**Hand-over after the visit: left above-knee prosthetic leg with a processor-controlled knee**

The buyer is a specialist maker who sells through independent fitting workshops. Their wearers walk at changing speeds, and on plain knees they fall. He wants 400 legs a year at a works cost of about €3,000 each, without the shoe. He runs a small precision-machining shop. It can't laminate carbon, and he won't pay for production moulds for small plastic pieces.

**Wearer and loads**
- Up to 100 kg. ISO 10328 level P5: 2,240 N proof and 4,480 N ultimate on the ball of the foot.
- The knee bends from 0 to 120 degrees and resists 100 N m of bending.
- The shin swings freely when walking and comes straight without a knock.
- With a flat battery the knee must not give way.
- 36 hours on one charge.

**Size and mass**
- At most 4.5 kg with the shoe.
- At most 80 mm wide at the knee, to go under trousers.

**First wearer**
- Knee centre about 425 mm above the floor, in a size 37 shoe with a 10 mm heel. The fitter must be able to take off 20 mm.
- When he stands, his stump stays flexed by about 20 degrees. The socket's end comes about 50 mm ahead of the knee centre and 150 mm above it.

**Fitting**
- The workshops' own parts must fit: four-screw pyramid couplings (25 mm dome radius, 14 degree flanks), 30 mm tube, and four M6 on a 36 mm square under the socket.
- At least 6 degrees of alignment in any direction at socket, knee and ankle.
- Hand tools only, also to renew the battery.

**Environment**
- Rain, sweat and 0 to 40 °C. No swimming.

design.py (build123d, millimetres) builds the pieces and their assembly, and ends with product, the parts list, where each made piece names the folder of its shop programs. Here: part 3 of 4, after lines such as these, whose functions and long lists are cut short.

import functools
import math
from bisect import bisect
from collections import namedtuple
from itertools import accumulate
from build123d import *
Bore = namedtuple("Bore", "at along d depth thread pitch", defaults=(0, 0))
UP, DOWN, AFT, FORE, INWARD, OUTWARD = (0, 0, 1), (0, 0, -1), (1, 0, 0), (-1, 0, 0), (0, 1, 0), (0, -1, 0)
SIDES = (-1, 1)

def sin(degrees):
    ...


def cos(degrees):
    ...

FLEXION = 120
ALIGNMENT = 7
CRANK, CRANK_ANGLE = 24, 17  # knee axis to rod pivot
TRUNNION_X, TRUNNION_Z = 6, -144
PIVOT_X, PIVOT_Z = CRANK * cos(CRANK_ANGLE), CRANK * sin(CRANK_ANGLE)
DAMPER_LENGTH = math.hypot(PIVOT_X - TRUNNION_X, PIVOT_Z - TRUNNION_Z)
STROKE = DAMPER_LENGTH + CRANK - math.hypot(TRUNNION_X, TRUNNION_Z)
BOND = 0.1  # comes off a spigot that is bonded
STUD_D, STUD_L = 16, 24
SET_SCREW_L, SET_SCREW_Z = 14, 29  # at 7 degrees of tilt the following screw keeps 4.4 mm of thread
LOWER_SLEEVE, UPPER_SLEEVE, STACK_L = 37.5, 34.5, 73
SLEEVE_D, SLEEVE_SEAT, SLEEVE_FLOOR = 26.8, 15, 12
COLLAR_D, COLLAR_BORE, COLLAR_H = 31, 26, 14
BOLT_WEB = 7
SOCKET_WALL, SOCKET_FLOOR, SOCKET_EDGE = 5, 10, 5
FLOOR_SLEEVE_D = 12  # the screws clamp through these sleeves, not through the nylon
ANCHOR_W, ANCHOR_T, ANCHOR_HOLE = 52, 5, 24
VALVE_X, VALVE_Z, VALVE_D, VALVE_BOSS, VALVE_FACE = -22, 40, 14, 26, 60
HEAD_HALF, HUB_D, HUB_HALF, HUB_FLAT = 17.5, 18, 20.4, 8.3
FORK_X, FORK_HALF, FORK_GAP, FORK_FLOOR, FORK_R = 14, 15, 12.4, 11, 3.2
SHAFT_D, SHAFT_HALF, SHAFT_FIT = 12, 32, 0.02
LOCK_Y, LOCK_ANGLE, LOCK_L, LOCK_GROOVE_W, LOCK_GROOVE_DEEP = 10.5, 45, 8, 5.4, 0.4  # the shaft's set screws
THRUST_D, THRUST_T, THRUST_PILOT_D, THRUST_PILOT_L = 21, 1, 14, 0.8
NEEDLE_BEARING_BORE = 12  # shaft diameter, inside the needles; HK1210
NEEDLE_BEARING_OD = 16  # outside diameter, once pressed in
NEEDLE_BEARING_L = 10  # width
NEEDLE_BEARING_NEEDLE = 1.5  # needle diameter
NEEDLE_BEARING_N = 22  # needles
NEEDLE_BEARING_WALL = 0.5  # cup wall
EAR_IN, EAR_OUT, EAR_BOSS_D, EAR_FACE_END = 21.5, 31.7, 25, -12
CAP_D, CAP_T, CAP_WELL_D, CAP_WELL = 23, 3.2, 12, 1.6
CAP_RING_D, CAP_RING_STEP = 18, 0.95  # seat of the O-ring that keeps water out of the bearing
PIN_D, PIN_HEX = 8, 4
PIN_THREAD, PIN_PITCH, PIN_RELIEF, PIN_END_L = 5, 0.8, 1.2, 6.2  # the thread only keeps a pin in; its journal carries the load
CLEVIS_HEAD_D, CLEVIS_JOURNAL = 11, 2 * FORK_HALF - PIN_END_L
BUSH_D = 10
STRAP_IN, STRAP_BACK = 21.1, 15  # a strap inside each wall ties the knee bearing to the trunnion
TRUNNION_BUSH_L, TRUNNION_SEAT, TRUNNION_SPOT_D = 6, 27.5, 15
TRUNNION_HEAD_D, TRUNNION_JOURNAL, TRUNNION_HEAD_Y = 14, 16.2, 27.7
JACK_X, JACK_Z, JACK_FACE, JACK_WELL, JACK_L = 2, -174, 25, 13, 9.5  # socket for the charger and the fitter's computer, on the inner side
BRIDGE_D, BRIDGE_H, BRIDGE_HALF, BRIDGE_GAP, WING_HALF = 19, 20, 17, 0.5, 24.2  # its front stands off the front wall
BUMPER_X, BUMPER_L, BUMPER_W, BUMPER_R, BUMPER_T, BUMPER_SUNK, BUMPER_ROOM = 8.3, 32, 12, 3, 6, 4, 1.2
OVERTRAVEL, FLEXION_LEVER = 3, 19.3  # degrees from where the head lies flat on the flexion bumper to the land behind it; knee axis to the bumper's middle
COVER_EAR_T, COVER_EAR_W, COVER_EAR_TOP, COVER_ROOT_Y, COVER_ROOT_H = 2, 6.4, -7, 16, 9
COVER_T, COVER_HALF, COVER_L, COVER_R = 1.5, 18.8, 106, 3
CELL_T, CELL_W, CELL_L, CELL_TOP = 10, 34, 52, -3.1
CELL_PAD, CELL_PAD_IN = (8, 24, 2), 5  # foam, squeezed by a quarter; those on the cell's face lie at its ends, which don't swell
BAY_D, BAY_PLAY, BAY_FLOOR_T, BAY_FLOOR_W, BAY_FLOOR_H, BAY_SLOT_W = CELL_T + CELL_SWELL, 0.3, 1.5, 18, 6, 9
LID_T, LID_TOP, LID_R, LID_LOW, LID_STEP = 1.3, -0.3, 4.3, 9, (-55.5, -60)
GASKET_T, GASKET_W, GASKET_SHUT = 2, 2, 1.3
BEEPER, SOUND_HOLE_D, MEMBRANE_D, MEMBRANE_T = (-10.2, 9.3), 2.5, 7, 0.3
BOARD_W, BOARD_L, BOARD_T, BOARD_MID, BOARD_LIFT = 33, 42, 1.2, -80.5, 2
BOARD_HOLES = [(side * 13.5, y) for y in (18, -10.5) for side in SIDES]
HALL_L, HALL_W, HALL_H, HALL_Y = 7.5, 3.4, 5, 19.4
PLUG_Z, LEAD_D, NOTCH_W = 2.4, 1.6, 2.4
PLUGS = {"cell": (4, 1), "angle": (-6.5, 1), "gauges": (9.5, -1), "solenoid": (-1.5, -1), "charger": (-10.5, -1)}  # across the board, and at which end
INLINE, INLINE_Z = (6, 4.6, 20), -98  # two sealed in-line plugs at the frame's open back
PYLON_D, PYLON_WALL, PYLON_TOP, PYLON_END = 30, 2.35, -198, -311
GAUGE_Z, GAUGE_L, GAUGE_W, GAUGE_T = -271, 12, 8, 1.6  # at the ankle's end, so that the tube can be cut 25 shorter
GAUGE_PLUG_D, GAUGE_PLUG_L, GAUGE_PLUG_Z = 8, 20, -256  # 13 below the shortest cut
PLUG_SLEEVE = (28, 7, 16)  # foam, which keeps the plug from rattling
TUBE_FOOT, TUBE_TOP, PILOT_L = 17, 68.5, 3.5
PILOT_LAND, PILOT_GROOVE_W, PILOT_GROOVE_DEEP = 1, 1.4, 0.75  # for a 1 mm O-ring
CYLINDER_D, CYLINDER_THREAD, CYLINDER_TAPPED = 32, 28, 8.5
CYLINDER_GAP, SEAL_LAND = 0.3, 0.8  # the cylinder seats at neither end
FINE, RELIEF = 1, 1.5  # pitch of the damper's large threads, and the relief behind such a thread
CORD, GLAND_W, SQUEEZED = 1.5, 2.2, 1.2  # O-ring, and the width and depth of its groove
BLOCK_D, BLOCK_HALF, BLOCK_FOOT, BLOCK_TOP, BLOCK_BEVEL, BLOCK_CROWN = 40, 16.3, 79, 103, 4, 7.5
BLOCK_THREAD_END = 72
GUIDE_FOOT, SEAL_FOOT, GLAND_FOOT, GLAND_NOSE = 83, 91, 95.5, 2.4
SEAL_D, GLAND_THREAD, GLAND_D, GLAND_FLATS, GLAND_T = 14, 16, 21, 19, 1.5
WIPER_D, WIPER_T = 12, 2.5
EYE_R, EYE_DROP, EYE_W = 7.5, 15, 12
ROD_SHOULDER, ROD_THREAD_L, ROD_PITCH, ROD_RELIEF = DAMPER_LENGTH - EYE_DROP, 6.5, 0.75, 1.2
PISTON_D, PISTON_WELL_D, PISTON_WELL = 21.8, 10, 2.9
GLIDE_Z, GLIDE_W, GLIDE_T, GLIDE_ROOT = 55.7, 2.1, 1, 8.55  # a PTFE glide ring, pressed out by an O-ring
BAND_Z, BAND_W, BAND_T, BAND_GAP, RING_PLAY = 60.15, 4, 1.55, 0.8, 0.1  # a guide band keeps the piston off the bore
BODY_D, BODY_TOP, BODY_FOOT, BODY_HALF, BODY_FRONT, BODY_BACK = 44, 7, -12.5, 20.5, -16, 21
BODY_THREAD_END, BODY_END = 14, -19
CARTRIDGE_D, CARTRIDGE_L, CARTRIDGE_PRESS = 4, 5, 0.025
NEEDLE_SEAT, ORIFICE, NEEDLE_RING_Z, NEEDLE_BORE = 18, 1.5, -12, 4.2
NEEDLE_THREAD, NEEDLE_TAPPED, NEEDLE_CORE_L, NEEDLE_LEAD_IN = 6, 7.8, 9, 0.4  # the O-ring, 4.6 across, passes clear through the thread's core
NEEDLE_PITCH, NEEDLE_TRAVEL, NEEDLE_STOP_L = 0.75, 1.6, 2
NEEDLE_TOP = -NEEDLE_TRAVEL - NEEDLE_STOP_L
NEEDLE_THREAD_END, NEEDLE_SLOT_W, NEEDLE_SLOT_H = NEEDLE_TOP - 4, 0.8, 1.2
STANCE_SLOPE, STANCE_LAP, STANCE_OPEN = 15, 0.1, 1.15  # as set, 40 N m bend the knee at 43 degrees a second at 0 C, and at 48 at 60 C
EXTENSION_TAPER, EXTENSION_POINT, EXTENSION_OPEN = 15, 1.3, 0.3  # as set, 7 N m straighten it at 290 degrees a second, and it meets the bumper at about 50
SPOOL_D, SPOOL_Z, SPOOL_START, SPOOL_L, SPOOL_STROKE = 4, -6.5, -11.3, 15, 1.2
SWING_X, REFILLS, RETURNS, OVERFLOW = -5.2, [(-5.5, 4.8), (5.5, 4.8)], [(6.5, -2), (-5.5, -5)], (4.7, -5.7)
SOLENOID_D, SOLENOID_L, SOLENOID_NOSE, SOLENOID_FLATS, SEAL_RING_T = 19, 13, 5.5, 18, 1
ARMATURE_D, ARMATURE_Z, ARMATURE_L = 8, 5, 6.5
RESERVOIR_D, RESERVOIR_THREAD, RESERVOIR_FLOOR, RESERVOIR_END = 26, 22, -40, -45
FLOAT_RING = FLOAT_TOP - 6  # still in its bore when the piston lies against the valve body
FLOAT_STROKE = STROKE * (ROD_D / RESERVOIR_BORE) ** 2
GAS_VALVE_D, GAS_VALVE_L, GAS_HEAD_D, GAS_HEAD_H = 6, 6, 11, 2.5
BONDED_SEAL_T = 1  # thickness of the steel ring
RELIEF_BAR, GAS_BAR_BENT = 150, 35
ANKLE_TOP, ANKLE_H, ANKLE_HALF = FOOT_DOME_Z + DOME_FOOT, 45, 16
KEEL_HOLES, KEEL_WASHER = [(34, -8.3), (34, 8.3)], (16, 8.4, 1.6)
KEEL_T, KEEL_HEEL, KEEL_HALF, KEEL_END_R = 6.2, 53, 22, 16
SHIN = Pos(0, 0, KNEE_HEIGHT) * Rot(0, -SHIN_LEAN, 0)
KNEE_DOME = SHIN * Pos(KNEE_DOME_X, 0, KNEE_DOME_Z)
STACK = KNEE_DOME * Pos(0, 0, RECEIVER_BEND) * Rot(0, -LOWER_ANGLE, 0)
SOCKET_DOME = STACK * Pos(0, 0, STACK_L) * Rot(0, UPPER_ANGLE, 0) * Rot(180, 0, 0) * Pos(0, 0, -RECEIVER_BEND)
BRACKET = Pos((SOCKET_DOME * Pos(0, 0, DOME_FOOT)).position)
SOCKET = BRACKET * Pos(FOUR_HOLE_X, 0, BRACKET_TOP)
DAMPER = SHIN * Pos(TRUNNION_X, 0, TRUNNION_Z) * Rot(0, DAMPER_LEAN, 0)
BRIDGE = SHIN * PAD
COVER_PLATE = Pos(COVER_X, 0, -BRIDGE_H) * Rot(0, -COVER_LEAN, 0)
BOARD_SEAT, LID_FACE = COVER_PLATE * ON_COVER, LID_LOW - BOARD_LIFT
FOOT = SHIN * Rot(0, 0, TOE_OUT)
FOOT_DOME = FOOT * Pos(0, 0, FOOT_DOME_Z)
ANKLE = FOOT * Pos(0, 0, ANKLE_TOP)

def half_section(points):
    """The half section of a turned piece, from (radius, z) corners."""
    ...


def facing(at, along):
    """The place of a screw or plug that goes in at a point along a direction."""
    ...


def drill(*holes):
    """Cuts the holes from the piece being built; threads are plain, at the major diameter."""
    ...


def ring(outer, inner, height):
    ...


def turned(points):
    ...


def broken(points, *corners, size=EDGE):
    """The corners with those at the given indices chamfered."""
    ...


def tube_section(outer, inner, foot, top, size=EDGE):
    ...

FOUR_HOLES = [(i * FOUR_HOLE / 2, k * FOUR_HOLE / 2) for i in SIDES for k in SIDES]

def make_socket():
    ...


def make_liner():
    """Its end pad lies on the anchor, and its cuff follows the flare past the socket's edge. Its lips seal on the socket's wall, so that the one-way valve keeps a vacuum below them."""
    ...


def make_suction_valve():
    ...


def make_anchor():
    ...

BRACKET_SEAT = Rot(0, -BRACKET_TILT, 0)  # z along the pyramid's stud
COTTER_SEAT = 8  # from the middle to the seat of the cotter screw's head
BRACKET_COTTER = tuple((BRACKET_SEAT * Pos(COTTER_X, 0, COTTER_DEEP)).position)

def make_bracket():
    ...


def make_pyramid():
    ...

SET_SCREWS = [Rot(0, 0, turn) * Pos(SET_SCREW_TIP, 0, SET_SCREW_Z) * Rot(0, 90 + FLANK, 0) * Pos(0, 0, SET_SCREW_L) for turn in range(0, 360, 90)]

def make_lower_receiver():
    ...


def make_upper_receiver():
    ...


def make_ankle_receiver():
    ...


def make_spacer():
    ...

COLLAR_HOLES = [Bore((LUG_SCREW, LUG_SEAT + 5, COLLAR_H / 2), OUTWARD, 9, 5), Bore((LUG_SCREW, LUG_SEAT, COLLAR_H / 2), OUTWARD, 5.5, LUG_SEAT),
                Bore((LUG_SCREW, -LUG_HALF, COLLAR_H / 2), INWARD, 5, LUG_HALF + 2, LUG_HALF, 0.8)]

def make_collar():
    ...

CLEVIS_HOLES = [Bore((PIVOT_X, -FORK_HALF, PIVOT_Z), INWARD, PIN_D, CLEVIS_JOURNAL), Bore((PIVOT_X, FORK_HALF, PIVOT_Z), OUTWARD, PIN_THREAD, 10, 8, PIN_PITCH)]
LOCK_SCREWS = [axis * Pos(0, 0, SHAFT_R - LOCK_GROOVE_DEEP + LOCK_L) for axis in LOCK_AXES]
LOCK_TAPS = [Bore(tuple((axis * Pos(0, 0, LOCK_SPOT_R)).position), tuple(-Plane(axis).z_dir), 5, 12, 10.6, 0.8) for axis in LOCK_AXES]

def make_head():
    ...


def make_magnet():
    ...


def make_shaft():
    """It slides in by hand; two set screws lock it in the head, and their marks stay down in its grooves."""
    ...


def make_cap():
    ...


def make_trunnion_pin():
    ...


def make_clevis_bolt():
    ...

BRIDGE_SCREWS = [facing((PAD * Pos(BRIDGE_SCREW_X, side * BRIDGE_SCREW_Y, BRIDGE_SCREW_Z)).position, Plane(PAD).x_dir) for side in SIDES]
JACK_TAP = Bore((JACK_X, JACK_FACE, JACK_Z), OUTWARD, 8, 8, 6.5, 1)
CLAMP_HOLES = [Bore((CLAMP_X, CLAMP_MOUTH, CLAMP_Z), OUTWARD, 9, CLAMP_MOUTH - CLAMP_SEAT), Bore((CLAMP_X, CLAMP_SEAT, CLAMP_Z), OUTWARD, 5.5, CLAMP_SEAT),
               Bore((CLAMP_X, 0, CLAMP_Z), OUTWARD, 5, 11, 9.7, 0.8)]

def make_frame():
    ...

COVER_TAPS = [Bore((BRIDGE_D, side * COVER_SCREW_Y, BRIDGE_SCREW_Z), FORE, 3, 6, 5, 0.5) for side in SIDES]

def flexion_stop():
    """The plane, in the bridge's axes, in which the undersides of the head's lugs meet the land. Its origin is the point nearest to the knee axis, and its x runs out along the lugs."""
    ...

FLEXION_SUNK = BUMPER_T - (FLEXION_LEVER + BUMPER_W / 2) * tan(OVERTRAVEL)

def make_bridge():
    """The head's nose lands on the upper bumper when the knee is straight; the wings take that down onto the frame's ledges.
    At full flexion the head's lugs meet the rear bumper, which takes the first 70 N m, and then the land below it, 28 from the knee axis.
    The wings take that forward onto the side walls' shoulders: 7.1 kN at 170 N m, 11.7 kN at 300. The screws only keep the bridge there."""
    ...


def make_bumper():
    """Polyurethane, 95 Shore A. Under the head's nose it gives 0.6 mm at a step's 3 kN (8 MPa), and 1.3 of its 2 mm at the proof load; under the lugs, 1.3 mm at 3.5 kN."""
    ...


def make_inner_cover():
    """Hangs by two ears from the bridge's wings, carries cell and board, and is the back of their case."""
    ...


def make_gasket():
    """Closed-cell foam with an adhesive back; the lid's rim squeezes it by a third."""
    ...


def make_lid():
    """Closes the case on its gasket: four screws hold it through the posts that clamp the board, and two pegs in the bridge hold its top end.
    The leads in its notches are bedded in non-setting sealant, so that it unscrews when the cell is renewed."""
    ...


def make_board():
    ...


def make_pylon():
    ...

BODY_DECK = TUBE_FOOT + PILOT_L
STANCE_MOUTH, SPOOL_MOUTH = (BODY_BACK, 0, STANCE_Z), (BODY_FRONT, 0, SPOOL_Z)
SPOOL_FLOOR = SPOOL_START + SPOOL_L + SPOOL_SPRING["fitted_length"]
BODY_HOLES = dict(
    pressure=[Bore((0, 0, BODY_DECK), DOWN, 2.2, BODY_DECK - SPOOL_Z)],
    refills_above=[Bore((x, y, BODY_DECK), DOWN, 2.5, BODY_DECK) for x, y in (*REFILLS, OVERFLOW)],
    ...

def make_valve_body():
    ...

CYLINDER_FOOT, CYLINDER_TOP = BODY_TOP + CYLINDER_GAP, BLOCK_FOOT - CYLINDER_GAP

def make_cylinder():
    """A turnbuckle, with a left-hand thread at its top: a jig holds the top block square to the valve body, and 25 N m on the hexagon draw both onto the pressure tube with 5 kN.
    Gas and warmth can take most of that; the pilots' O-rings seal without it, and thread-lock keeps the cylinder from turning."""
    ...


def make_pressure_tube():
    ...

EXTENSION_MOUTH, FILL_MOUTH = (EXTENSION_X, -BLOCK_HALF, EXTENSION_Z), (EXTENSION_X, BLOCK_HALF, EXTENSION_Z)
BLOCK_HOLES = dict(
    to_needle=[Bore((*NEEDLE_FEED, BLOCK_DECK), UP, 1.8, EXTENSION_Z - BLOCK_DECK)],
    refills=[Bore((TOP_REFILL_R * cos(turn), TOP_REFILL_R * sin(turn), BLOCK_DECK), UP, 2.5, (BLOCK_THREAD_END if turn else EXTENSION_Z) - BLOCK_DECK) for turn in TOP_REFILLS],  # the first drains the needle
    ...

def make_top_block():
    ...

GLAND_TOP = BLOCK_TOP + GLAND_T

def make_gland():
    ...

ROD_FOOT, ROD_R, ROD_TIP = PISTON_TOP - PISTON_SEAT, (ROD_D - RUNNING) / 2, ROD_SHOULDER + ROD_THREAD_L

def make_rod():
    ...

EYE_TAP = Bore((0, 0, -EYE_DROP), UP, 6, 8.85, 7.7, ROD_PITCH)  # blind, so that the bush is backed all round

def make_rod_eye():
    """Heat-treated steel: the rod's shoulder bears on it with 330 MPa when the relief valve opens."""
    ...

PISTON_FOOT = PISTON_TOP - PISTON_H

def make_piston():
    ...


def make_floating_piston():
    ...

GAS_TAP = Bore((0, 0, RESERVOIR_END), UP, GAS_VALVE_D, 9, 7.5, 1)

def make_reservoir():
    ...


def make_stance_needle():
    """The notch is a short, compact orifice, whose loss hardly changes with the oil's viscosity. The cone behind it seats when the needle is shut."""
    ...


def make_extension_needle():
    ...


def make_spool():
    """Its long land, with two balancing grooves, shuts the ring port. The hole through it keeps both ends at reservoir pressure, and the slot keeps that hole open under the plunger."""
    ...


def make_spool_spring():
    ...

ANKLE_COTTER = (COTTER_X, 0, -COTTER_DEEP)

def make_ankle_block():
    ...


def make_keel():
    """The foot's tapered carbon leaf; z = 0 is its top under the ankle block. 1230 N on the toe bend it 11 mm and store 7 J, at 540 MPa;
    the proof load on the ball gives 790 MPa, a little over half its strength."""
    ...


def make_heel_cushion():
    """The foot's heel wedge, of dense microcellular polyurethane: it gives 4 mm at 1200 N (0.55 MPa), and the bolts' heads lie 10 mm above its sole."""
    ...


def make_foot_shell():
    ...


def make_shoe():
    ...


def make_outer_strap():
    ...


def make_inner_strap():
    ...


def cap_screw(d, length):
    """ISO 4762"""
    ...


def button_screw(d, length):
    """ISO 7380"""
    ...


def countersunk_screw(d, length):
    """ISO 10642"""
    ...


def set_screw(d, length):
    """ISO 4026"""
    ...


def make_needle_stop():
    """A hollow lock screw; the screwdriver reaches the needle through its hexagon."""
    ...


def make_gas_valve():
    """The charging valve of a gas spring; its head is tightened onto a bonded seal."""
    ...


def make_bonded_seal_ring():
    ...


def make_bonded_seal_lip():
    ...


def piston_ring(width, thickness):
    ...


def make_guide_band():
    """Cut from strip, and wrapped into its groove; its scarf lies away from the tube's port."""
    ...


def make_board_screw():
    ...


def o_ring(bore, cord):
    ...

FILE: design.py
def wrapped_bush(length):
    return turned(tube_section(BUSH_D, PIN_D, 0, length, 0.2))


def make_needle_bearing_cup():
    with BuildPart() as cup:
        Cylinder(NEEDLE_BEARING_OD / 2, NEEDLE_BEARING_L)
        fillet(cup.edges().filter_by(GeomType.CIRCLE), 0.8 * NEEDLE_BEARING_WALL)  # drawn and rolled over
        Cylinder(NEEDLE_BEARING_OD / 2 - NEEDLE_BEARING_WALL, NEEDLE_BEARING_L - 2 * NEEDLE_BEARING_WALL, mode=Mode.SUBTRACT)
        Cylinder(NEEDLE_BEARING_BORE / 2 + 0.2 * NEEDLE_BEARING_NEEDLE, NEEDLE_BEARING_L, mode=Mode.SUBTRACT)  # the lips keep the cage in
    return Pos(0, 0, NEEDLE_BEARING_L / 2) * cup.part


def make_needle_bearing_needles():
    middle, room = (NEEDLE_BEARING_BORE + NEEDLE_BEARING_NEEDLE) / 2, NEEDLE_BEARING_L - 2 * NEEDLE_BEARING_WALL
    with BuildPart() as needles:
        Cylinder(middle + 0.25 * NEEDLE_BEARING_NEEDLE, room - 0.2)  # the cage
        Cylinder(middle - 0.2 * NEEDLE_BEARING_NEEDLE, room, mode=Mode.SUBTRACT)
        with PolarLocations(middle, NEEDLE_BEARING_N):
            Cylinder(NEEDLE_BEARING_NEEDLE / 2 - 0.01, room - 0.4 * NEEDLE_BEARING_NEEDLE - 0.6)
    return Pos(0, 0, NEEDLE_BEARING_L / 2) * needles.part


def make_rod_seal():
    """A U-cup; its heel is at z = 0 and its lips open to +z."""
    return turned([(5.5, 2.2), (4.9, 4), (4.35, 4), (4, 3.3), (4.15, 1.6), (4.05, 0.25), (4.2, 0), (6.8, 0), (6.95, 0.25), (6.85, 1.6), (7, 3.3), (6.65, 4), (6.1, 4)])


def make_wiper():
    return turned([(4.6, 0), (WIPER_D / 2, 0), (WIPER_D / 2, WIPER_T - 0.4), (4.8, WIPER_T - 0.4), (4.2, WIPER_T), (ROD_R, WIPER_T), (ROD_R, WIPER_T - 0.5), (4.6, 1)])


def make_swing_valve():
    """A pressed-in cartridge, open at rest; it throttles as the flow rises."""
    return turned(tube_section(CARTRIDGE_D + CARTRIDGE_PRESS, 1.8, -CARTRIDGE_L, 0, 0.2))


def make_check_valve():
    """The same shell, with a ball on its seat."""
    with BuildPart() as valve:
        add(make_swing_valve())
        with Locations((0, 0, -CARTRIDGE_L / 2)):
            Sphere(1)
    return valve.part


def make_solenoid():
    """A wet-armature tube solenoid; z = 0 is the face that bears on its sealing ring."""
    room, pole, back = ARMATURE_D / 2 + 0.05, ARMATURE_Z - SPOOL_STROKE, ARMATURE_Z + ARMATURE_L
    with BuildPart() as solenoid:
        revolve(half_section([(1.1, -SOLENOID_NOSE), (3.5, -SOLENOID_NOSE), (4, 0.5 - SOLENOID_NOSE), (4, 0), (SOLENOID_D / 2, 0), (SOLENOID_D / 2, SOLENOID_L, 1), (0, SOLENOID_L),
                              (0, back), (room, back), (room, pole), (1.1, pole)]), Axis.Z)
        Box(SOLENOID_FLATS, 2 * SOLENOID_D, 3 * SOLENOID_L, mode=Mode.INTERSECT)  # spanner flats
    return solenoid.part


def make_plunger():
    """Two flutes let the oil pass the armature, and one its pin."""
    tip, r, back = BODY_FRONT - SEAL_RING_T - SPOOL_START, ARMATURE_D / 2, ARMATURE_Z + ARMATURE_L
    with BuildPart() as plunger:
        revolve(half_section([(0, tip), (1.05, tip), (1.05, ARMATURE_Z), (r, ARMATURE_Z), (r, back), (0, back)]), Axis.Z)
        drill(*(Bore((side * r, 0, ARMATURE_Z), UP, 1.6, ARMATURE_L) for side in SIDES), Bore((1.05, 0, tip), UP, 1, ARMATURE_Z - tip))
    return plunger.part


def make_cell():
    with BuildPart() as cell:
        Box(CELL_T, CELL_W, CELL_L, align=(Align.MAX, Align.CENTER, Align.MAX))
        fillet(cell.edges().filter_by(Axis.Z), 0.3 * CELL_T)
    return cell.part


def make_cell_pad():
    with BuildPart() as pad:
        Box(*CELL_PAD, align=(Align.CENTER, Align.CENTER, Align.MAX))
    return pad.part


def make_membrane():
    with BuildPart() as membrane:
        Cylinder(MEMBRANE_D / 2, MEMBRANE_T, align=(Align.CENTER, Align.CENTER, Align.MIN))
    return membrane.part


def make_hall_sensor():
    with BuildPart() as sensor:
        Box(HALL_L, HALL_W, HALL_H, align=(Align.MIN, Align.CENTER, Align.MAX))
        chamfer(sensor.edges().filter_by(Axis.Y).group_by(Axis.X)[-1].sort_by(Axis.Z)[-1], 2.5)  # the face that looks at the magnet
    return sensor.part


def make_gauge():
    with BuildPart() as gauge:
        add(ring(PYLON_D - 2 * PYLON_WALL - BOND, PYLON_D - 2 * PYLON_WALL - 2 * GAUGE_T, GAUGE_L))
        Box(PYLON_D, GAUGE_W, 3 * GAUGE_L, align=(Align.MIN, Align.CENTER, Align.CENTER), mode=Mode.INTERSECT)
    return gauge.part


def make_jack():
    """A four-pole M8 panel socket."""
    with BuildPart() as jack:
        revolve(half_section([(0, -JACK_L), (3.25, -JACK_L), (3.25, -6), (4, -6), (4, 0), (5, 0), (5, 2), (3, 2), (3, -2), (0, -2)]), Axis.Z)
        with PolarLocations(1.7, 4):
            Cylinder(0.5, 10, mode=Mode.SUBTRACT)
    return jack.part


def make_jack_cap():
    return turned([(0, -1), (3.35, -1), (3.35, 2), (5.8, 2), (5.8, 3.5, 1), (0, 3.5)])


def make_inline_plug():
    """Both halves, mated."""
    with BuildPart() as pair:
        Box(*INLINE, align=(Align.MIN, Align.CENTER, Align.CENTER))
        fillet(pair.edges().filter_by(Axis.Z), 1)
    return pair.part


def make_gauge_plug():
    """Both halves, mated."""
    return turned(broken([(0, 0), (GAUGE_PLUG_D / 2, 0), (GAUGE_PLUG_D / 2, GAUGE_PLUG_L), (0, GAUGE_PLUG_L)], 1, 2, size=1))


# ======== Assembly

def spot(place, *point):
    return list((place * Pos(*(point or (0, 0, 0)))).position)


def heading(place, direction):
    return list((place * Pos(*direction)).position - place.position)


def sideways(side, x=0.0, y=0.0, z=0.0):
    """A place at one side of the leg whose z points outward."""
    return facing((x, side * y, z), (0, -side, 0))


def at_height(z):
    return DAMPER * Pos(0, 0, z)


def copies(name, first, last):
    return [f"{name}-{k}" for k in range(first, last + 1)]


def thread(d, pitch, start, end, male=False):
    """A thread along a piece's own z."""
    return {"male": male, "d": d, "pitch": pitch, "from": [0, 0, start], "to": [0, 0, end]}


def pin_thread(journal):
    return [thread(PIN_THREAD, PIN_PITCH, -journal - PIN_RELIEF, -journal - PIN_END_L, True)]


def tapped(*holes):
    return [{"male": False, "d": h.d, "pitch": h.pitch, "from": list(h.at), "to": list(Vector(h.at) + Vector(h.along) * h.thread)} for h in holes if h.thread]


def made(folder, material, finish, **more):
    return {"folder": folder, "material": material, "finish": finish, **more}


def bought(name, material, finish, grams, **more):
    return {"bought": name, "material": material, "finish": finish, "grams": grams, **more}


def put(names, place, direction, travel, **more):
    return {"put": names.split(", ") if isinstance(names, str) else names, "from": heading(place, direction), "travel": travel, **more}


def stretched(name):
    return {"put": [name], "in_place": "opened"}


if __name__ == "__main__":
    DOMES = [SOCKET_DOME, KNEE_DOME, FOOT_DOME]
    ALIGNMENT_SCREWS = [dome * place for dome in DOMES for place in SET_SCREWS]
    COLLARS = [STACK * Pos(0, 0, LOWER_SLEEVE - SLEEVE_SEAT), STACK * Pos(0, 0, STACK_L - UPPER_SLEEVE + SLEEVE_SEAT - COLLAR_H) * Rot(0, 0, 180)]

    NEEDLE_MOUTHS, NEEDLE_LIFTS = [DAMPER * facing(STANCE_MOUTH, FORE), DAMPER * facing(EXTENSION_MOUTH, INWARD)], (STANCE_OPEN, EXTENSION_OPEN)
    NEEDLES = [place * Pos(0, 0, lift) for place, lift in zip(NEEDLE_MOUTHS, NEEDLE_LIFTS)]
    SOLENOID = DAMPER * facing((BODY_FRONT - SEAL_RING_T, 0, SPOOL_Z), AFT)
    SPOOL = DAMPER * facing((SPOOL_START, 0, SPOOL_Z), FORE)
    KEEL = ANKLE * Pos(0, 0, -ANKLE_H)
    COVER = BRIDGE * COVER_PLATE
    BOARD = BRIDGE * BOARD_SEAT
    GAS_SEAT = DAMPER * facing(GAS_TAP.at, UP)
    CELL_PADS = [COVER * Pos(-(BAY_D + GASKET_T) / 2, 0, LID_TOP - LID_T), *(COVER * Location(Plane((-BAY_D, 0, CELL_TOP - down), UP, FORE)) for down in (CELL_PAD_IN, CELL_L - CELL_PAD_IN))]
    INLINE_PLUGS = [SHIN * Pos(STRAP_BACK, side * (STRAP_IN + INLINE[1] / 2), INLINE_Z) for side in SIDES]
    GAUGE_PLUG = SHIN * Pos(0, 0, GAUGE_PLUG_Z)
    JACK = SHIN * facing(JACK_TAP.at, OUTWARD)

    pyramid, collar, cap, inline_plug = make_pyramid(), make_collar(), make_cap(), make_inline_plug()
    trunnion_pin, needle_stop, check_valve, gauge, board_screw = make_trunnion_pin(), make_needle_stop(), make_check_valve(), make_gauge(), make_board_screw()
    cup, rollers, trunnion_bush = make_needle_bearing_cup(), make_needle_bearing_needles(), wrapped_bush(TRUNNION_BUSH_L)
    thrust_washer, cap_ring, lock_screw = ring(THRUST_D, THRUST_PILOT_D + 0.2, THRUST_T), o_ring(CAP_RING_D, CORD), set_screw(5, LOCK_L)
    socket_bolt, alignment_screw, cotter, collar_screw = countersunk_screw(6, 25), set_screw(8, SET_SCREW_L), cap_screw(5, 20), cap_screw(5, 12)
    cap_fixing, bridge_screw, cover_screw, bumper, cell_pad = button_screw(5, 10), button_screw(4, 10), button_screw(3, 6), make_bumper(), make_cell_pad()
    cylinder_ring, needle_ring, short_bolt, floor_sleeve = o_ring(26, CORD), o_ring(2.6, 1), cap_screw(8, 20), ring(FLOOR_SLEEVE_D, 6.4, SOCKET_FLOOR)
    foot_bolt, foot_washer, pilot_ring = cap_screw(8, 25), ring(*KEEL_WASHER), o_ring(20.5, 1)

    assembly = Compound(children=[
        SOCKET * make_socket(),  # Socket-1
        SOCKET * make_liner(),  # Liner-1
        SOCKET * facing((VALVE_X, VALVE_FACE, VALVE_Z), OUTWARD) * make_suction_valve(),  # Suction valve-1
        *[SOCKET * Pos(x, y, 0) * floor_sleeve for x, y in FOUR_HOLES],  # Floor sleeve
        SOCKET * Pos(0, 0, SOCKET_FLOOR) * make_anchor(),  # Socket anchor-1
        *[SOCKET * Pos(x, y, SOCKET_FLOOR + ANCHOR_T) * socket_bolt for x, y in FOUR_HOLES],  # Socket screw
        BRACKET * make_bracket(),  # Bracket-1
        *[dome * pyramid for dome in (SOCKET_DOME, FOOT_DOME)],  # Pyramid
        *[place * short_bolt for place in (BRACKET * BRACKET_SEAT * Pos(0, 0, STUD_L + BOLT_WEB), ANKLE * facing((0, 0, -STUD_L - BOLT_WEB), UP))],  # Short bolt
        *[place * facing((x, -COTTER_SEAT, z), INWARD) * cotter for place, (x, _, z) in ((BRACKET, BRACKET_COTTER), (ANKLE, ANKLE_COTTER))],  # Cotter screw
        SOCKET_DOME * make_upper_receiver(),  # Upper receiver-1
        KNEE_DOME * make_lower_receiver(),  # Lower receiver-1
        STACK * make_spacer(),  # Spacer tube-1
        *[place * collar for place in COLLARS],  # Clamp collar
        *[place * facing(COLLAR_HOLES[1].at, OUTWARD) * collar_screw for place in COLLARS],  # Collar screw
        *[place * alignment_screw for place in ALIGNMENT_SCREWS],  # Alignment screw
        SHIN * make_head(),  # Knee head-1
        SHIN * sideways(1) * make_shaft(),  # Knee shaft-1
        *[SHIN * place * lock_screw for place in LOCK_SCREWS],  # Shaft set screw
        SHIN * Location(Plane((0, HEAD_HALF, 0), AFT, INWARD)) * make_magnet(),  # Ring magnet-1
        *[SHIN * sideways(side, y=HUB_HALF + 0.05) * thrust_washer for side in SIDES],  # Thrust washer
        *[SHIN * sideways(side, y=SHAFT_HALF) * cap for side in SIDES],  # End cap
        *[SHIN * sideways(side, y=(EAR_OUT + SHAFT_HALF + CAP_RING_STEP) / 2) * cap_ring for side in SIDES],  # Cap O-ring
        *[SHIN * sideways(side, y=SHAFT_HALF + CAP_T - CAP_WELL) * cap_fixing for side in SIDES],  # Cap screw
        SHIN * sideways(-1, PIVOT_X, FORK_HALF, PIVOT_Z) * make_clevis_bolt(),  # Clevis bolt-1
        SHIN * make_frame(),  # Shin frame-1
        *[SHIN * sideways(side, y=EAR_IN + 0.1) * cup for side in SIDES],  # Needle bearing cup
        *[SHIN * sideways(side, y=EAR_IN + 0.1) * rollers for side in SIDES],  # Needle bearing rollers
        *[SHIN * sideways(side, TRUNNION_X, TRUNNION_SEAT - TRUNNION_BUSH_L, TRUNNION_Z) * trunnion_bush for side in SIDES],  # Trunnion bush
        *[DAMPER * sideways(side, y=TRUNNION_HEAD_Y) * trunnion_pin for side in SIDES],  # Trunnion pin
        BRIDGE * make_bridge(),  # Stop bridge-1
        BRIDGE * Pos(BUMPER_X, 0, -BUMPER_SUNK) * bumper,  # Extension bumper-1
        BRIDGE * Location(flexion_stop()) * Pos(FLEXION_LEVER, 0, -FLEXION_SUNK) * bumper,  # Flexion bumper-1
        *[SHIN * place * bridge_screw for place in BRIDGE_SCREWS],  # Bridge screw
        BRIDGE * make_inner_cover(),  # Inner cover-1
        *[BRIDGE * facing(Vector(tap.at) + Vector(COVER_EAR_T, 0, 0), FORE) * cover_screw for tap in COVER_TAPS],  # Cover screw
        COVER * Pos(0, 0, CELL_TOP) * make_cell(),  # Battery cell-1
        COVER * make_lid(),  # Electronics lid-1
        COVER * make_gasket(),  # Lid gasket-1
        *[place * cell_pad for place in CELL_PADS],  # Cell pad
        BOARD * make_board(),  # Control board-1
        *[BOARD * Pos(x, y, LID_FACE) * board_screw for x, y in BOARD_HOLES],  # Board screw
        BOARD * Pos(*BEEPER, LID_FACE) * make_membrane(),  # Sound membrane-1
        BRIDGE * Pos(BRIDGE_D, HALL_Y, 0) * make_hall_sensor(),  # Knee angle sensor-1
        JACK * make_jack(),  # Charging socket-1
        JACK * make_jack_cap(),  # Charging socket cap-1
        INLINE_PLUGS[0] * inline_plug,  # Solenoid plug-1
        INLINE_PLUGS[1] * inline_plug,  # Charger plug-1
        SHIN * facing(CLAMP_HOLES[1].at, OUTWARD) * cap_screw(5, 16),  # Tube clamp screw-1
        SHIN * make_pylon(),  # Pylon-1
        *[SHIN * Pos(0, 0, GAUGE_Z) * Rot(0, 0, turn) * gauge for turn in (0, 180)],  # Load sensor
        GAUGE_PLUG * make_gauge_plug(),  # Gauge plug-1
        GAUGE_PLUG * Pos(0, 0, (GAUGE_PLUG_L - PLUG_SLEEVE[2]) / 2) * ring(*PLUG_SLEEVE),  # Plug sleeve-1
        FOOT_DOME * make_ankle_receiver(),  # Ankle receiver-1
        DAMPER * make_valve_body(),  # Valve body-1
        DAMPER * make_cylinder(),  # Cylinder-1
        DAMPER * make_pressure_tube(),  # Pressure tube-1
        *[at_height(z + way * (PILOT_LAND + PILOT_GROOVE_W / 2)) * pilot_ring for z, way in ((TUBE_FOOT, 1), (TUBE_TOP, -1))],  # Tube O-ring
        DAMPER * make_top_block(),  # Top block-1
        *[at_height(z) * cylinder_ring for z in (BODY_TOP + SEAL_LAND + GLAND_W / 2, BLOCK_FOOT - SEAL_LAND - GLAND_W / 2)],  # Cylinder O-ring
        at_height(GUIDE_FOOT) * wrapped_bush(SEAL_FOOT - GUIDE_FOOT),  # Rod guide bush-1
        at_height(GLAND_FOOT) * Rot(180, 0, 0) * make_rod_seal(),  # Rod seal-1
        DAMPER * make_gland(),  # Gland-1
        at_height(GLAND_TOP - WIPER_T) * make_wiper(),  # Wiper-1
        DAMPER * facing(Vector(FILL_MOUTH) + Vector(0, SEAL_RING_T, 0), OUTWARD) * button_screw(4, 6),  # Fill plug-1
        DAMPER * facing(FILL_MOUTH, OUTWARD) * ring(7.6, 4.2, SEAL_RING_T),  # Fill plug sealing ring-1
        NEEDLES[0] * make_stance_needle(),  # Stance needle-1
        NEEDLES[1] * make_extension_needle(),  # Extension needle-1
        *[place * needle_stop for place in NEEDLE_MOUTHS],  # Needle stop
        *[place * Pos(0, 0, NEEDLE_RING_Z) * needle_ring for place in NEEDLES],  # Needle O-ring
        *[DAMPER * facing(hole.at, hole.along) * check_valve for hole in BODY_HOLES["check_seats"] + BLOCK_HOLES["check_seats"]],  # Check valve
        DAMPER * facing((*OVERFLOW, BODY_DECK), DOWN) * check_valve,  # Relief valve-1
        DAMPER * facing((SWING_X, 0, BODY_END), UP) * make_swing_valve(),  # Swing valve-1
        SPOOL * make_spool(),  # Spool-1
        SPOOL * Pos(0, 0, SPOOL_L) * make_spool_spring(),  # Spool spring-1
        SOLENOID * make_solenoid(),  # Solenoid-1
        SOLENOID * make_plunger(),  # Solenoid plunger-1
        SOLENOID * Pos(0, 0, -SEAL_RING_T) * ring(11.5, 8.2, SEAL_RING_T),  # Solenoid sealing ring-1
        DAMPER * make_reservoir(),  # Reservoir-1
        at_height(BODY_FOOT - GLAND_W / 2) * o_ring(20, CORD),  # Reservoir O-ring-1
        DAMPER * make_floating_piston(),  # Floating piston-1
        at_height(FLOAT_RING) * o_ring(17.5, CORD),  # Floating piston O-ring-1
        GAS_SEAT * make_bonded_seal_ring(),  # Gas seal ring-1
        GAS_SEAT * make_bonded_seal_lip(),  # Gas seal lip-1
        GAS_SEAT * Pos(0, 0, BONDED_SEAL_T) * make_gas_valve(),  # Gas valve-1
        DAMPER * make_rod(),  # Piston rod-1
        DAMPER * make_piston(),  # Piston-1
        at_height(GLIDE_Z) * o_ring(17.17, 1.78),  # Piston O-ring-1
        at_height(GLIDE_Z) * piston_ring(GLIDE_W, GLIDE_T),  # Glide ring-1
        at_height(BAND_Z) * make_guide_band(),  # Guide band-1
        at_height(PISTON_FOOT + PISTON_WELL) * Rot(180, 0, 0) * button_screw(5, 12),  # Piston screw-1
        at_height(DAMPER_LENGTH) * make_rod_eye(),  # Rod eye-1
        at_height(DAMPER_LENGTH) * sideways(1, y=-EYE_W / 2) * wrapped_bush(EYE_W),  # Eye bush-1
        ANKLE * make_ankle_block(),  # Ankle block-1
        KEEL * make_keel(),  # Keel-1
        *[KEEL * facing((x, y, -KEEL_T), UP) * foot_washer for x, y in KEEL_HOLES],  # Foot washer
        *[KEEL * facing((x, y, -KEEL_T - KEEL_WASHER[2]), UP) * foot_bolt for x, y in KEEL_HOLES],  # Foot bolt
        KEEL * make_heel_cushion(),  # Heel cushion-1
        FOOT * make_foot_shell(),  # Foot shell-1
        FOOT * make_shoe(),  # Shoe-1
        FOOT * make_outer_strap(),  # Shoe outer strap-1
        FOOT * make_inner_strap(),  # Shoe inner strap-1
    ])

    AL, AL_HARD, STAINLESS, ALLOY_STEEL = "aluminium 6061-T6", "aluminium 7075-T6", "stainless steel 303", "alloy steel 42CrMo4"
    BLACK, DARK, PALE, BRIGHT = "#151517 anodised", "#3b3538 anodised", "#d9d5b8 anodised", "chrome"
    BEARING = "drawn cup needle bearing HK1210, 12 x 16 x 10"
    TUBE_SOLENOID = "wet-armature tube solenoid 3.7 V, 2.2 ohm, 6 W pull-in, 0.25 W hold, 19 x 13, M8x1, stroke 1.2, 2.2 N"
    GAS_SEAL = "bonded seal M6, 6.7 x 11 x 1, nitrile, 400 bar"
    TRAINER = "trainer, left, size 37"
    BUSH = "mild steel strip with sintered bronze and PTFE lining"
    SCREW_BODIES = [f"{joint} screw {k}" for joint in ("socket", "knee", "ankle") for k in range(1, 5)]
    BODY_CHECKS, BLOCK_CHECKS, CELL_PAD_COPIES = copies("Check valve", 1, 2), copies("Check valve", 3, 5), copies("Cell pad", 1, len(CELL_PADS))
    BACKED_OFF = 4 * 360
    NEEDLE_RANGES = [[round(360 * (end - lift) / NEEDLE_PITCH) for end in (0, NEEDLE_TRAVEL)] for lift in NEEDLE_LIFTS]

    def alignment(name, on, moves, dome, first, pyramid_copy):
        """A pyramid joint: it tilts once its screws are backed off, and they lock it again."""
        return {"name": f"{name} alignment", "type": "ball", "on": on, "moves": moves, "at": spot(dome), "axis": heading(dome, UP),
                "range": {"tilt": [-ALIGNMENT, ALIGNMENT], "lean": [-ALIGNMENT, ALIGNMENT], "turn": [-ALIGNMENT, ALIGNMENT]},
                "after": {screw: BACKED_OFF for screw in SCREW_BODIES[first:first + 4]}, "holds_by": [f"Alignment screw-{first + 1}", pyramid_copy]}

    def lead(colour, *points, d=LEAD_D):
        return {"d": d, "finish": f"{colour} plastic", "through": [[body_name, spot(place, *point), heading(place, way)] for body_name, place, point, way in points]}

    def bent(degrees):
        """The knee's angle, and how far the oil that the rod displaces has pushed the floating piston."""
        length = math.hypot(CRANK * cos(CRANK_ANGLE - degrees) - TRUNNION_X, CRANK * sin(CRANK_ANGLE - degrees) - TRUNNION_Z)
        return {"knee": degrees, "reservoir": (DAMPER_LENGTH - length) * FLOAT_STROKE / STROKE}

    def plug(name, pin=0):
        x, end = PLUGS[name]
        return "shin", BOARD, (x + pin, end * (BOARD_L / 2 - 0.5), PLUG_Z), (0, -end, 0)

    def tail(name):
        """From a plug on the board out through its notch in the lid."""
        x, _ = PLUGS[name]
        return ("shin", BOARD, (x, 0.5 - BOARD_L / 2, PLUG_Z), OUTWARD), ("shin", COVER, (-BOARD_LIFT - PLUG_Z, -x, -COVER_L), DOWN)

    def in_shin(*points):
        return [("shin", SHIN, point, Vector(way).normalized()) for *point, way in points]

    def inline(k, end):
        return "shin", INLINE_PLUGS[k], (INLINE[0] / 2, 0, end * INLINE[2] / 2), (0, 0, -end)

    def slack_coil():
        """Two loose turns in the pylon's top."""
        return [(9 * cos(turn), 9 * sin(turn), PYLON_TOP - 6 - (turn + 90) / 36, (-sin(turn), cos(turn), -0.18)) for turn in range(-90, 631, 90)]

    def up_the_strap(k):
        """Along the strap's inner face, clear of the cylinder, and over into the in-line plug."""
        y = SIDES[k] * (STRAP_IN - 1.1)
        return *in_shin((-5, y, -115, (0.2, 0, 1)), (3, y, -86, UP), (10, y, -76, AFT), (17.5, y, -81, (0.2, 0.3 * SIDES[k], -1))), inline(k, 1)

    product = {
        "name": "Above-knee prosthetic leg with a microprocessor hydraulic knee",
        "yearly": 400,
        "pieces": {
            "Socket": made("socket", "PA12", "#26221f plastic"),
            "Socket anchor": made("anchor", "stainless steel 304", "stainless steel"),
            "Bracket": made("bracket", AL, "#b9ab98 anodised"),
            "Pyramid": made("pyramid", ALLOY_STEEL, "nickel"),
            "Upper receiver": made("upper_receiver", ALLOY_STEEL, BRIGHT),
            "Lower receiver": made("lower_receiver", ALLOY_STEEL, BRIGHT),
            "Ankle receiver": made("ankle_receiver", ALLOY_STEEL, "nickel"),
            "Spacer tube": made("spacer", AL_HARD, "aluminium"),
            "Clamp collar": made("collar", AL_HARD, BLACK),
            "Knee head": made("head", ALLOY_STEEL, "#3b3538 nickel", threads=tapped(*CLEVIS_HOLES, *LOCK_TAPS)),
            "Knee shaft": made("shaft", "case-hardening steel 16MnCr5", "steel"),
            "End cap": made("cap", AL, BLACK),
            "Clevis bolt": made("clevis_bolt", "stainless steel 420", "stainless steel", threads=pin_thread(CLEVIS_JOURNAL)),
            "Shin frame": made("frame", "aluminium A356", "#1b1918 paint", threads=tapped(JACK_TAP, *CLAMP_HOLES)),
            "Trunnion pin": made("trunnion_pin", "stainless steel 420", "stainless steel", threads=pin_thread(TRUNNION_JOURNAL)),
            "Stop bridge": made("bridge", AL_HARD, BLACK),
            "Extension bumper": made("bumper", "TPU", "black rubber"),
            "Flexion bumper": made("bumper", "TPU", "black rubber"),
            "Inner cover": made("inner_cover", "PA12", "black plastic"),
            "Electronics lid": made("lid", "PA12", "black plastic"),
            "Lid gasket": made("gasket", "foam", "black"),
            "Control board": made("board", "FR4", "green"),
            "Pylon": made("pylon", AL_HARD, PALE),
            "Valve body": made("valve_body", AL_HARD, PALE, threads=[
                thread(CYLINDER_THREAD, FINE, BODY_TOP + SEAL_LAND + GLAND_W, BODY_THREAD_END, True), thread(RESERVOIR_THREAD, FINE, BODY_FOOT - GLAND_W, BODY_END, True),
                *tapped(*(hole for holes in BODY_HOLES.values() for hole in holes))]),
            "Cylinder": made("cylinder", AL_HARD, PALE, threads=[thread(CYLINDER_THREAD, FINE, CYLINDER_FOOT + SEAL_LAND + GLAND_W, CYLINDER_FOOT + CYLINDER_TAPPED),
                                                                 thread(CYLINDER_THREAD, FINE, CYLINDER_TOP - SEAL_LAND - GLAND_W, CYLINDER_TOP - CYLINDER_TAPPED)]),
            "Pressure tube": made("pressure_tube", ALLOY_STEEL, "steel"),
            "Top block": made("top_block", "brass C360", "#b3a269 brass", threads=[
                thread(CYLINDER_THREAD, FINE, BLOCK_FOOT - SEAL_LAND - GLAND_W, BLOCK_THREAD_END, True), thread(GLAND_THREAD, FINE, BLOCK_TOP, GLAND_FOOT + 1.2), *tapped(*BLOCK_HOLES["outer"])]),
            "Gland": made("gland", AL, DARK, threads=[thread(GLAND_THREAD, FINE, GLAND_FOOT + GLAND_NOSE, BLOCK_TOP - RELIEF, True)]),
            "Stance needle": made("stance_needle", STAINLESS, "blackened steel", threads=[thread(NEEDLE_THREAD, NEEDLE_PITCH, NEEDLE_TOP, NEEDLE_THREAD_END, True)]),
            "Extension needle": made("extension_needle", STAINLESS, "blackened steel", threads=[thread(NEEDLE_THREAD, NEEDLE_PITCH, NEEDLE_TOP, NEEDLE_THREAD_END, True)]),
            "Spool": made("spool", "stainless steel 420", "steel"),
            "Spool spring": made("spool_spring", "spring steel", "steel"),
            "Reservoir": made("reservoir", AL_HARD, PALE, threads=[thread(RESERVOIR_THREAD, FINE, BODY_FOOT - GLAND_W, BODY_FOOT - CYLINDER_TAPPED), *tapped(GAS_TAP)]),
            "Floating piston": made("floating_piston", "acetal (POM)", "white plastic"),
            "Piston rod": made("rod", ALLOY_STEEL, "chrome", threads=[thread(6, ROD_PITCH, ROD_SHOULDER + ROD_RELIEF, ROD_TIP, True)]),
            "Piston": made("piston", AL_HARD, "aluminium"),
            "Rod eye": made("rod_eye", ALLOY_STEEL, "#4a4244 nickel", threads=tapped(EYE_TAP)),
            "Ankle block": made("ankle_block", AL, BLACK),
            # Blade, wedge and shell are chosen for the wearer's weight, side and shoe size
            # The blade is no catalogue part: the shop can't laminate, so a composites supplier makes it to this drawing
            "Keel": bought("prosthetic foot blade, carbon laminate, size 22, for a wearer of 100 kg (ISO 10328 P5)", "carbon fibre laminate", "black", 56),
            "Heel cushion": bought("prosthetic heel wedge, size 22, firm", "polyurethane foam", "dark grey", 24),
            "Foot shell": bought("prosthetic foot shell, left, size 22, heel height 10", "TPU", "#ece8ee plastic", 155),
            "Liner": bought("silicone seal-in liner, 4 mm, with three sealing lips, trimmed to length", "silicone", "light grey", 330),
            "Suction valve": bought("one-way suction valve for prosthetic sockets, 14 mm", "ABS", "black plastic", 4),
            "Floor sleeve": bought("aluminium round spacer M6 x 10, plain, outside 12", "aluminium", "aluminium", 2.2),
            "Socket screw": {"bought": "ISO10642 M6x25"},
            "Short bolt": {"bought": "ISO4762 M8x20"},
            "Foot bolt": {"bought": "ISO4762 M8x25"},
            "Foot washer": {"bought": "ISO7089 M8"},
            "Cotter screw": {"bought": "ISO4762 M5x20"},
            "Collar screw": {"bought": "ISO4762 M5x12"},
            "Tube clamp screw": {"bought": "ISO4762 M5x16"},
            "Alignment screw": {"bought": "ISO4026 M8x14", "finish": "stainless steel"},
            "Shaft set screw": {"bought": "ISO4026 M5x8"},
            "Cap screw": {"bought": "ISO7380 M5x10", "finish": "blackened steel"},
            "Bridge screw": {"bought": "ISO7380 M4x10", "finish": "blackened steel"},
            "Cover screw": {"bought": "ISO7380 M3x6"},
            "Board screw": {"bought": "TAPPING 2.2x13"},
            "Sound membrane": bought("self-adhesive acoustic vent, ePTFE on cloth, 7 mm, IP67", "fabric", "black", 0.02),
            "Needle stop": bought("hollow lock screw M6x0.75 x 2, hexagon 3 right through", "steel", "blackened steel", 0.2, threads=[thread(NEEDLE_THREAD, NEEDLE_PITCH, 0, -NEEDLE_STOP_L, True)]),
            "Fill plug": {"bought": "ISO7380 M4x6"},
            "Piston screw": {"bought": "ISO7380 M5x12"},
            "Ring magnet": bought("ring magnet 26 x 18 x 2.4 with a flat in its bore, magnetised across, neodymium", "neodymium magnet", "nickel", 5),
            "Thrust washer": bought("thrust washer 14 x 21 x 1, acetal", "acetal (POM)", "dark grey plastic", 0.3),
            "Needle bearing cup": bought(BEARING, "case-hardened sheet steel", "bright steel", 2.5),
            "Needle bearing rollers": bought(BEARING, "bearing steel 100Cr6 needles in a steel cage", "bright steel", 2.1),
            "Trunnion bush": bought("wrapped composite bush 8 x 10 x 6", BUSH, "tin-plated steel", 1.3),
            "Rod guide bush": bought("wrapped composite bush 8 x 10 x 8", BUSH, "tin-plated steel", 1.7),
            "Eye bush": bought("wrapped composite bush 8 x 10 x 12", BUSH, "tin-plated steel", 2.6),
            "Rod seal": bought("hydraulic rod seal 8 x 14 x 4, polyurethane u-cup, 400 bar", "polyurethane 93 shore a", "blue", 0.4),
            "Wiper": bought("rod wiper 8 x 12 x 2.5, metal-cased", "rubber NBR", "black rubber", 0.3),
            "Cylinder O-ring": {"bought": "ORING 26x1.5", "material": "rubber NBR"},
            "Reservoir O-ring": {"bought": "ORING 20x1.5", "material": "rubber NBR"},
            "Tube O-ring": {"bought": "ORING 20.5x1", "material": "rubber NBR"},
            "Piston O-ring": {"bought": "ORING 17.17x1.78", "material": "rubber NBR"},
            "Glide ring": bought("piston glide ring 22 x 20 x 2.1, bronze-filled PTFE, 400 bar", "PTFE", "brown plastic", 0.4),
            "Guide band": bought("piston guide strip 4 x 1.55, scarf-cut for a 22 bore, bronze-filled PTFE", "PTFE", "brown plastic", 1.2, flexible=True),
            "Floating piston O-ring": {"bought": "ORING 17.5x1.5", "material": "rubber NBR"},
            "Needle O-ring": {"bought": "ORING 2.6x1", "material": "rubber NBR"},
            "Cap O-ring": {"bought": "ORING 18x1.5", "material": "rubber NBR"},
            "Fill plug sealing ring": bought("flat sealing ring DIN 7603 4 x 7.6 x 1, copper, for M4", "copper", "copper", 0.3),
            "Solenoid sealing ring": bought("flat sealing ring DIN 7603 8 x 11.5 x 1, copper, for M8", "copper", "copper", 0.5),
            "Gas seal ring": bought(GAS_SEAL, "steel", "zinc steel", 0.32),
            "Gas seal lip": bought(GAS_SEAL, "rubber NBR", "black rubber", 0.02),
            "Check valve": bought("press-in ball check valve 4 x 5, 200 bar, cracks at 0.3 bar", "stainless steel", "stainless steel", 0.4),
            "Relief valve": bought(f"press-in ball relief valve 4 x 5, opens at {RELIEF_BAR} bar", "stainless steel", "stainless steel", 0.4),
            "Swing valve": bought("press-in pressure-sensitive flow valve 4 x 5, 200 bar", "stainless steel", "stainless steel", 0.4),
            "Gas valve": bought("charging valve for gas springs, M6 x 6, head 11, 200 bar", "steel", "zinc steel", 2.6, threads=[thread(GAS_VALVE_D, 1, 0, -GAS_VALVE_L, True)]),
            "Solenoid": bought(TUBE_SOLENOID, "steel and copper", "nickel", 26, threads=[thread(8, FINE, -SEAL_RING_T, -SOLENOID_NOSE, True)]),
            "Solenoid plunger": bought(TUBE_SOLENOID, "steel", "steel", 2.7),
            "Battery cell": bought("lithium pouch cell 103450, 3.7 V, 2 Ah, 10 x 34 x 52, with protection board and thermistor", "cell in aluminium foil", "aluminium", 35),
            "Cell pad": bought("self-adhesive foam pad 8 x 24 x 2", "foam", "black", 0.1),
            "Knee angle sensor": bought("linear Hall angle sensor 3.3 V, potted, with lead and plug", "epoxy", "black plastic", 0.5),
            "Load sensor": bought("strain gauge full bridge 5 kohm, potted, with lead", "epoxy", "amber", 0.4),
            "Charging socket": bought("M8 panel socket, 4 poles, IP67, potted, with lead", "brass", "nickel", 4, threads=[thread(JACK_TAP.d, JACK_TAP.pitch, 0, -6, True)]),
            "Charging socket cap": bought("push-in sealing cap for M8 sockets", "rubber NBR", "black rubber", 0.3),
            "Solenoid plug": bought("sealed in-line plug pair, 2 poles, 3 A, IP67, in a self-adhesive clip", "PA6", "black plastic", 1),
            "Charger plug": bought("sealed in-line plug pair, 4 poles, 2 A, IP67, in a self-adhesive clip", "PA6", "grey plastic", 1),

            "Gauge plug": bought("sealed round in-line plug pair, 6 poles, 1 A, IP67, 8 x 20", "PA6", "black plastic", 1.3),
            "Plug sleeve": bought("foam sleeve 28 x 7 x 16", "foam", "dark grey", 0.4),
            "Shoe": bought(TRAINER, "leather", "#f4f2f6 plastic", 290, prop=True),
            "Shoe outer strap": bought(TRAINER, "fabric", "black", 2, prop=True),
            "Shoe inner strap": bought(TRAINER, "fabric", "black", 2, prop=True),
        },
        "bodies": {
            "socket": ["Socket-1"],
            "stack": ["Upper receiver-1", "Lower receiver-1", "Spacer tube-1", *copies("Clamp collar", 1, 2), *copies("Collar screw", 1, 2)],
            # The bearings' rollers turn at half the knee's speed, and the thrust washers float
            "head": ["Knee head-1", "Knee shaft-1", "Ring magnet-1", "Clevis bolt-1", *(f"{name}-{k}" for name in ("Shaft set screw", "Thrust washer", "End cap", "Cap O-ring", "Cap screw", "Needle bearing rollers") for k in (1, 2))],
            "shin": ["Shin frame-1", "Stop bridge-1", "Extension bumper-1", "Flexion bumper-1", "Inner cover-1", "Electronics lid-1", "Lid gasket-1", "Sound membrane-1", "Battery cell-1", "Control board-1",
                     "Knee angle sensor-1", "Charging socket-1", "Charging socket cap-1", "Solenoid plug-1", "Charger plug-1", "Gauge plug-1", "Plug sleeve-1", "Tube clamp screw-1", "Pylon-1",
                     "Ankle receiver-1", *CELL_PAD_COPIES, *copies("Board screw", 1, len(BOARD_HOLES)),
                     *(f"{name}-{k}" for name in ("Needle bearing cup", "Trunnion bush", "Bridge screw", "Cover screw", "Load sensor") for k in (1, 2))],
            "cylinder": ["Valve body-1", "Cylinder-1", "Pressure tube-1", "Top block-1", "Rod guide bush-1", "Rod seal-1", "Gland-1", "Wiper-1", "Fill plug-1", "Fill plug sealing ring-1",
                         "Relief valve-1", "Swing valve-1", "Spool spring-1", "Solenoid-1", "Solenoid sealing ring-1", "Reservoir-1", "Reservoir O-ring-1", "Gas valve-1", "Gas seal ring-1", "Gas seal lip-1",
                         *BODY_CHECKS, *BLOCK_CHECKS, *(f"{name}-{k}" for name in ("Trunnion pin", "Cylinder O-ring", "Tube O-ring", "Needle stop") for k in (1, 2))],
            "rod": ["Piston rod-1", "Piston-1", "Piston O-ring-1", "Glide ring-1", "Guide band-1", "Piston screw-1", "Rod eye-1", "Eye bush-1"],
            "spool": ["Spool-1", "Solenoid plunger-1"],  # the plunger only pushes, and the spring keeps the spool against it
            "floating piston": ["Floating piston-1", "Floating piston O-ring-1"],
            "stance needle": ["Stance needle-1", "Needle O-ring-1"],
            "extension needle": ["Extension needle-1", "Needle O-ring-2"],
            "foot": ["Pyramid-2", "Ankle block-1", "Cotter screw-2", "Short bolt-2", "Keel-1", *copies("Foot washer", 1, 2), *copies("Foot bolt", 1, 2), "Heel cushion-1",
                     "Foot shell-1", "Shoe-1", "Shoe outer strap-1", "Shoe inner strap-1"],
            **{name: [f"Alignment screw-{k}"] for k, name in enumerate(SCREW_BODIES, 1)},
        },
        "joins": [
            ["Suction valve-1", "Socket-1", "glue"], ["Socket anchor-1", "Socket-1", "glue"],
            ["Liner-1", "Socket-1", "press"],  # it is rolled onto the limb; its lips are squeezed in the socket, and the vacuum below them holds the leg on
            ["Clamp collar-1", "Lower receiver-1", "clamp"], ["Clamp collar-2", "Upper receiver-1", "clamp"],
            ["Lower receiver-1", "Spacer tube-1", "clamp"], ["Upper receiver-1", "Spacer tube-1", "clamp"],
            ["Ring magnet-1", "Knee head-1", "glue"],
            *([f"{name}-{k}", "Shin frame-1", "press"] for name in ("Needle bearing cup", "Trunnion bush") for k in (1, 2)),
            *([name, "Stop bridge-1", "glue"] for name in ("Extension bumper-1", "Flexion bumper-1", "Knee angle sensor-1")),
            *([name, "Electronics lid-1", "glue"] for name in ("Sound membrane-1", *CELL_PAD_COPIES)), ["Lid gasket-1", "Inner cover-1", "glue"],
            ["Charging socket cap-1", "Charging socket-1", "press"], ["Solenoid plug-1", "Shin frame-1", "glue"], ["Charger plug-1", "Shin frame-1", "glue"],
            ["Shin frame-1", "Pylon-1", "clamp"], *([name, "Pylon-1", "glue"] for name in (*copies("Load sensor", 1, 2), "Ankle receiver-1")),
            ["Gauge plug-1", "Plug sleeve-1", "press"], ["Plug sleeve-1", "Pylon-1", "press"],
            ["Rod guide bush-1", "Top block-1", "press"], ["Wiper-1", "Gland-1", "press"], ["Eye bush-1", "Rod eye-1", "press"],
            *([name, "Valve body-1", "press"] for name in (*BODY_CHECKS, "Relief valve-1", "Swing valve-1")), *([name, "Top block-1", "press"] for name in BLOCK_CHECKS),
            ["Heel cushion-1", "Keel-1", "glue"],
        ],
        "joints": [
            alignment("socket", "socket", "stack", SOCKET_DOME, 0, "Pyramid-1"),
            alignment("knee", "stack", "head", KNEE_DOME, 4, "Knee head-1"),
            {"name": "knee", "type": "hinge", "on": "head", "moves": "shin", "at": spot(SHIN), "axis": OUTWARD, "range": [0, FLEXION], "holds_by": "load"},
            {"name": "trunnion", "type": "hinge", "on": "shin", "moves": "cylinder", "at": spot(DAMPER), "axis": INWARD, "range": [-12, 2]},
            {"name": "damper", "type": "slide", "on": "cylinder", "moves": "rod", "at": spot(DAMPER), "axis": heading(DAMPER, DOWN), "range": [0, STROKE]},
            {"name": "swing valve", "type": "slide", "on": "cylinder", "moves": "spool", "at": spot(SPOOL), "axis": heading(SPOOL, UP), "range": [0, SPOOL_STROKE]},
            {"name": "reservoir", "type": "slide", "on": "cylinder", "moves": "floating piston", "at": spot(DAMPER), "axis": heading(DAMPER, DOWN), "range": [0, FLOAT_STROKE], "holds_by": "load"},
            *({"name": name, "type": "screw", "on": "cylinder", "moves": name, "at": spot(place), "axis": heading(place, UP), "pitch": NEEDLE_PITCH, "range": NEEDLE_RANGES[k - 1],
               "holds_by": [f"Needle O-ring-{k}", seat]} for k, (name, place, seat) in enumerate(zip(("stance needle", "extension needle"), NEEDLES, ("Valve body-1", "Top block-1")), 1)),
            alignment("ankle", "shin", "foot", FOOT_DOME, 8, "Pyramid-2"),
            *({"name": name, "type": "screw", "on": "stack" if k < 8 else "shin", "moves": name, "at": spot(place), "axis": heading(place, UP), "pitch": 1.25, "range": [0, BACKED_OFF]}
              for k, (name, place) in enumerate(zip(SCREW_BODIES, ALIGNMENT_SCREWS))),
        ],
        "loops": [{"between": ["rod", "head"], "at": spot(SHIN, PIVOT_X, 0, PIVOT_Z), "axis": INWARD}],
        "stops": [{"joint": "knee", "at": 0, "between": ["Knee head-1", "Extension bumper-1"]}, {"joint": "knee", "at": FLEXION, "between": ["Knee head-1", "Flexion bumper-1"]},
                  *({"joint": name.lower(), "at": NEEDLE_RANGES[k - 1][1], "between": [f"{name}-1", f"Needle stop-{k}"]} for k, name in enumerate(("Stance needle", "Extension needle"), 1)),
                  *({"joint": "swing valve", "at": end, "between": ["Solenoid plunger-1", "Solenoid-1"]} for end in (0, SPOOL_STROKE))],
        "springs": [{"copy": "Spool spring-1", "from": ["spool", spot(SPOOL, 0, 0, SPOOL_L)], "to": ["cylinder", spot(DAMPER, SPOOL_FLOOR, 0, SPOOL_Z)]}],
        # The knee has no motor: the wearer moves it, and the controller moves only the valve.
        # 6 W give the coil 415 ampere-turns, 0.35 T across the open gap and 2.2 N on the armature, against the spring's 1.05 N; the pull grows as the gap closes.
        "drives": [{"joint": "swing valve", "by": ["Solenoid-1", "Solenoid plunger-1"], "rated": 2.2, "peak": 2.8, "speed": 100}],
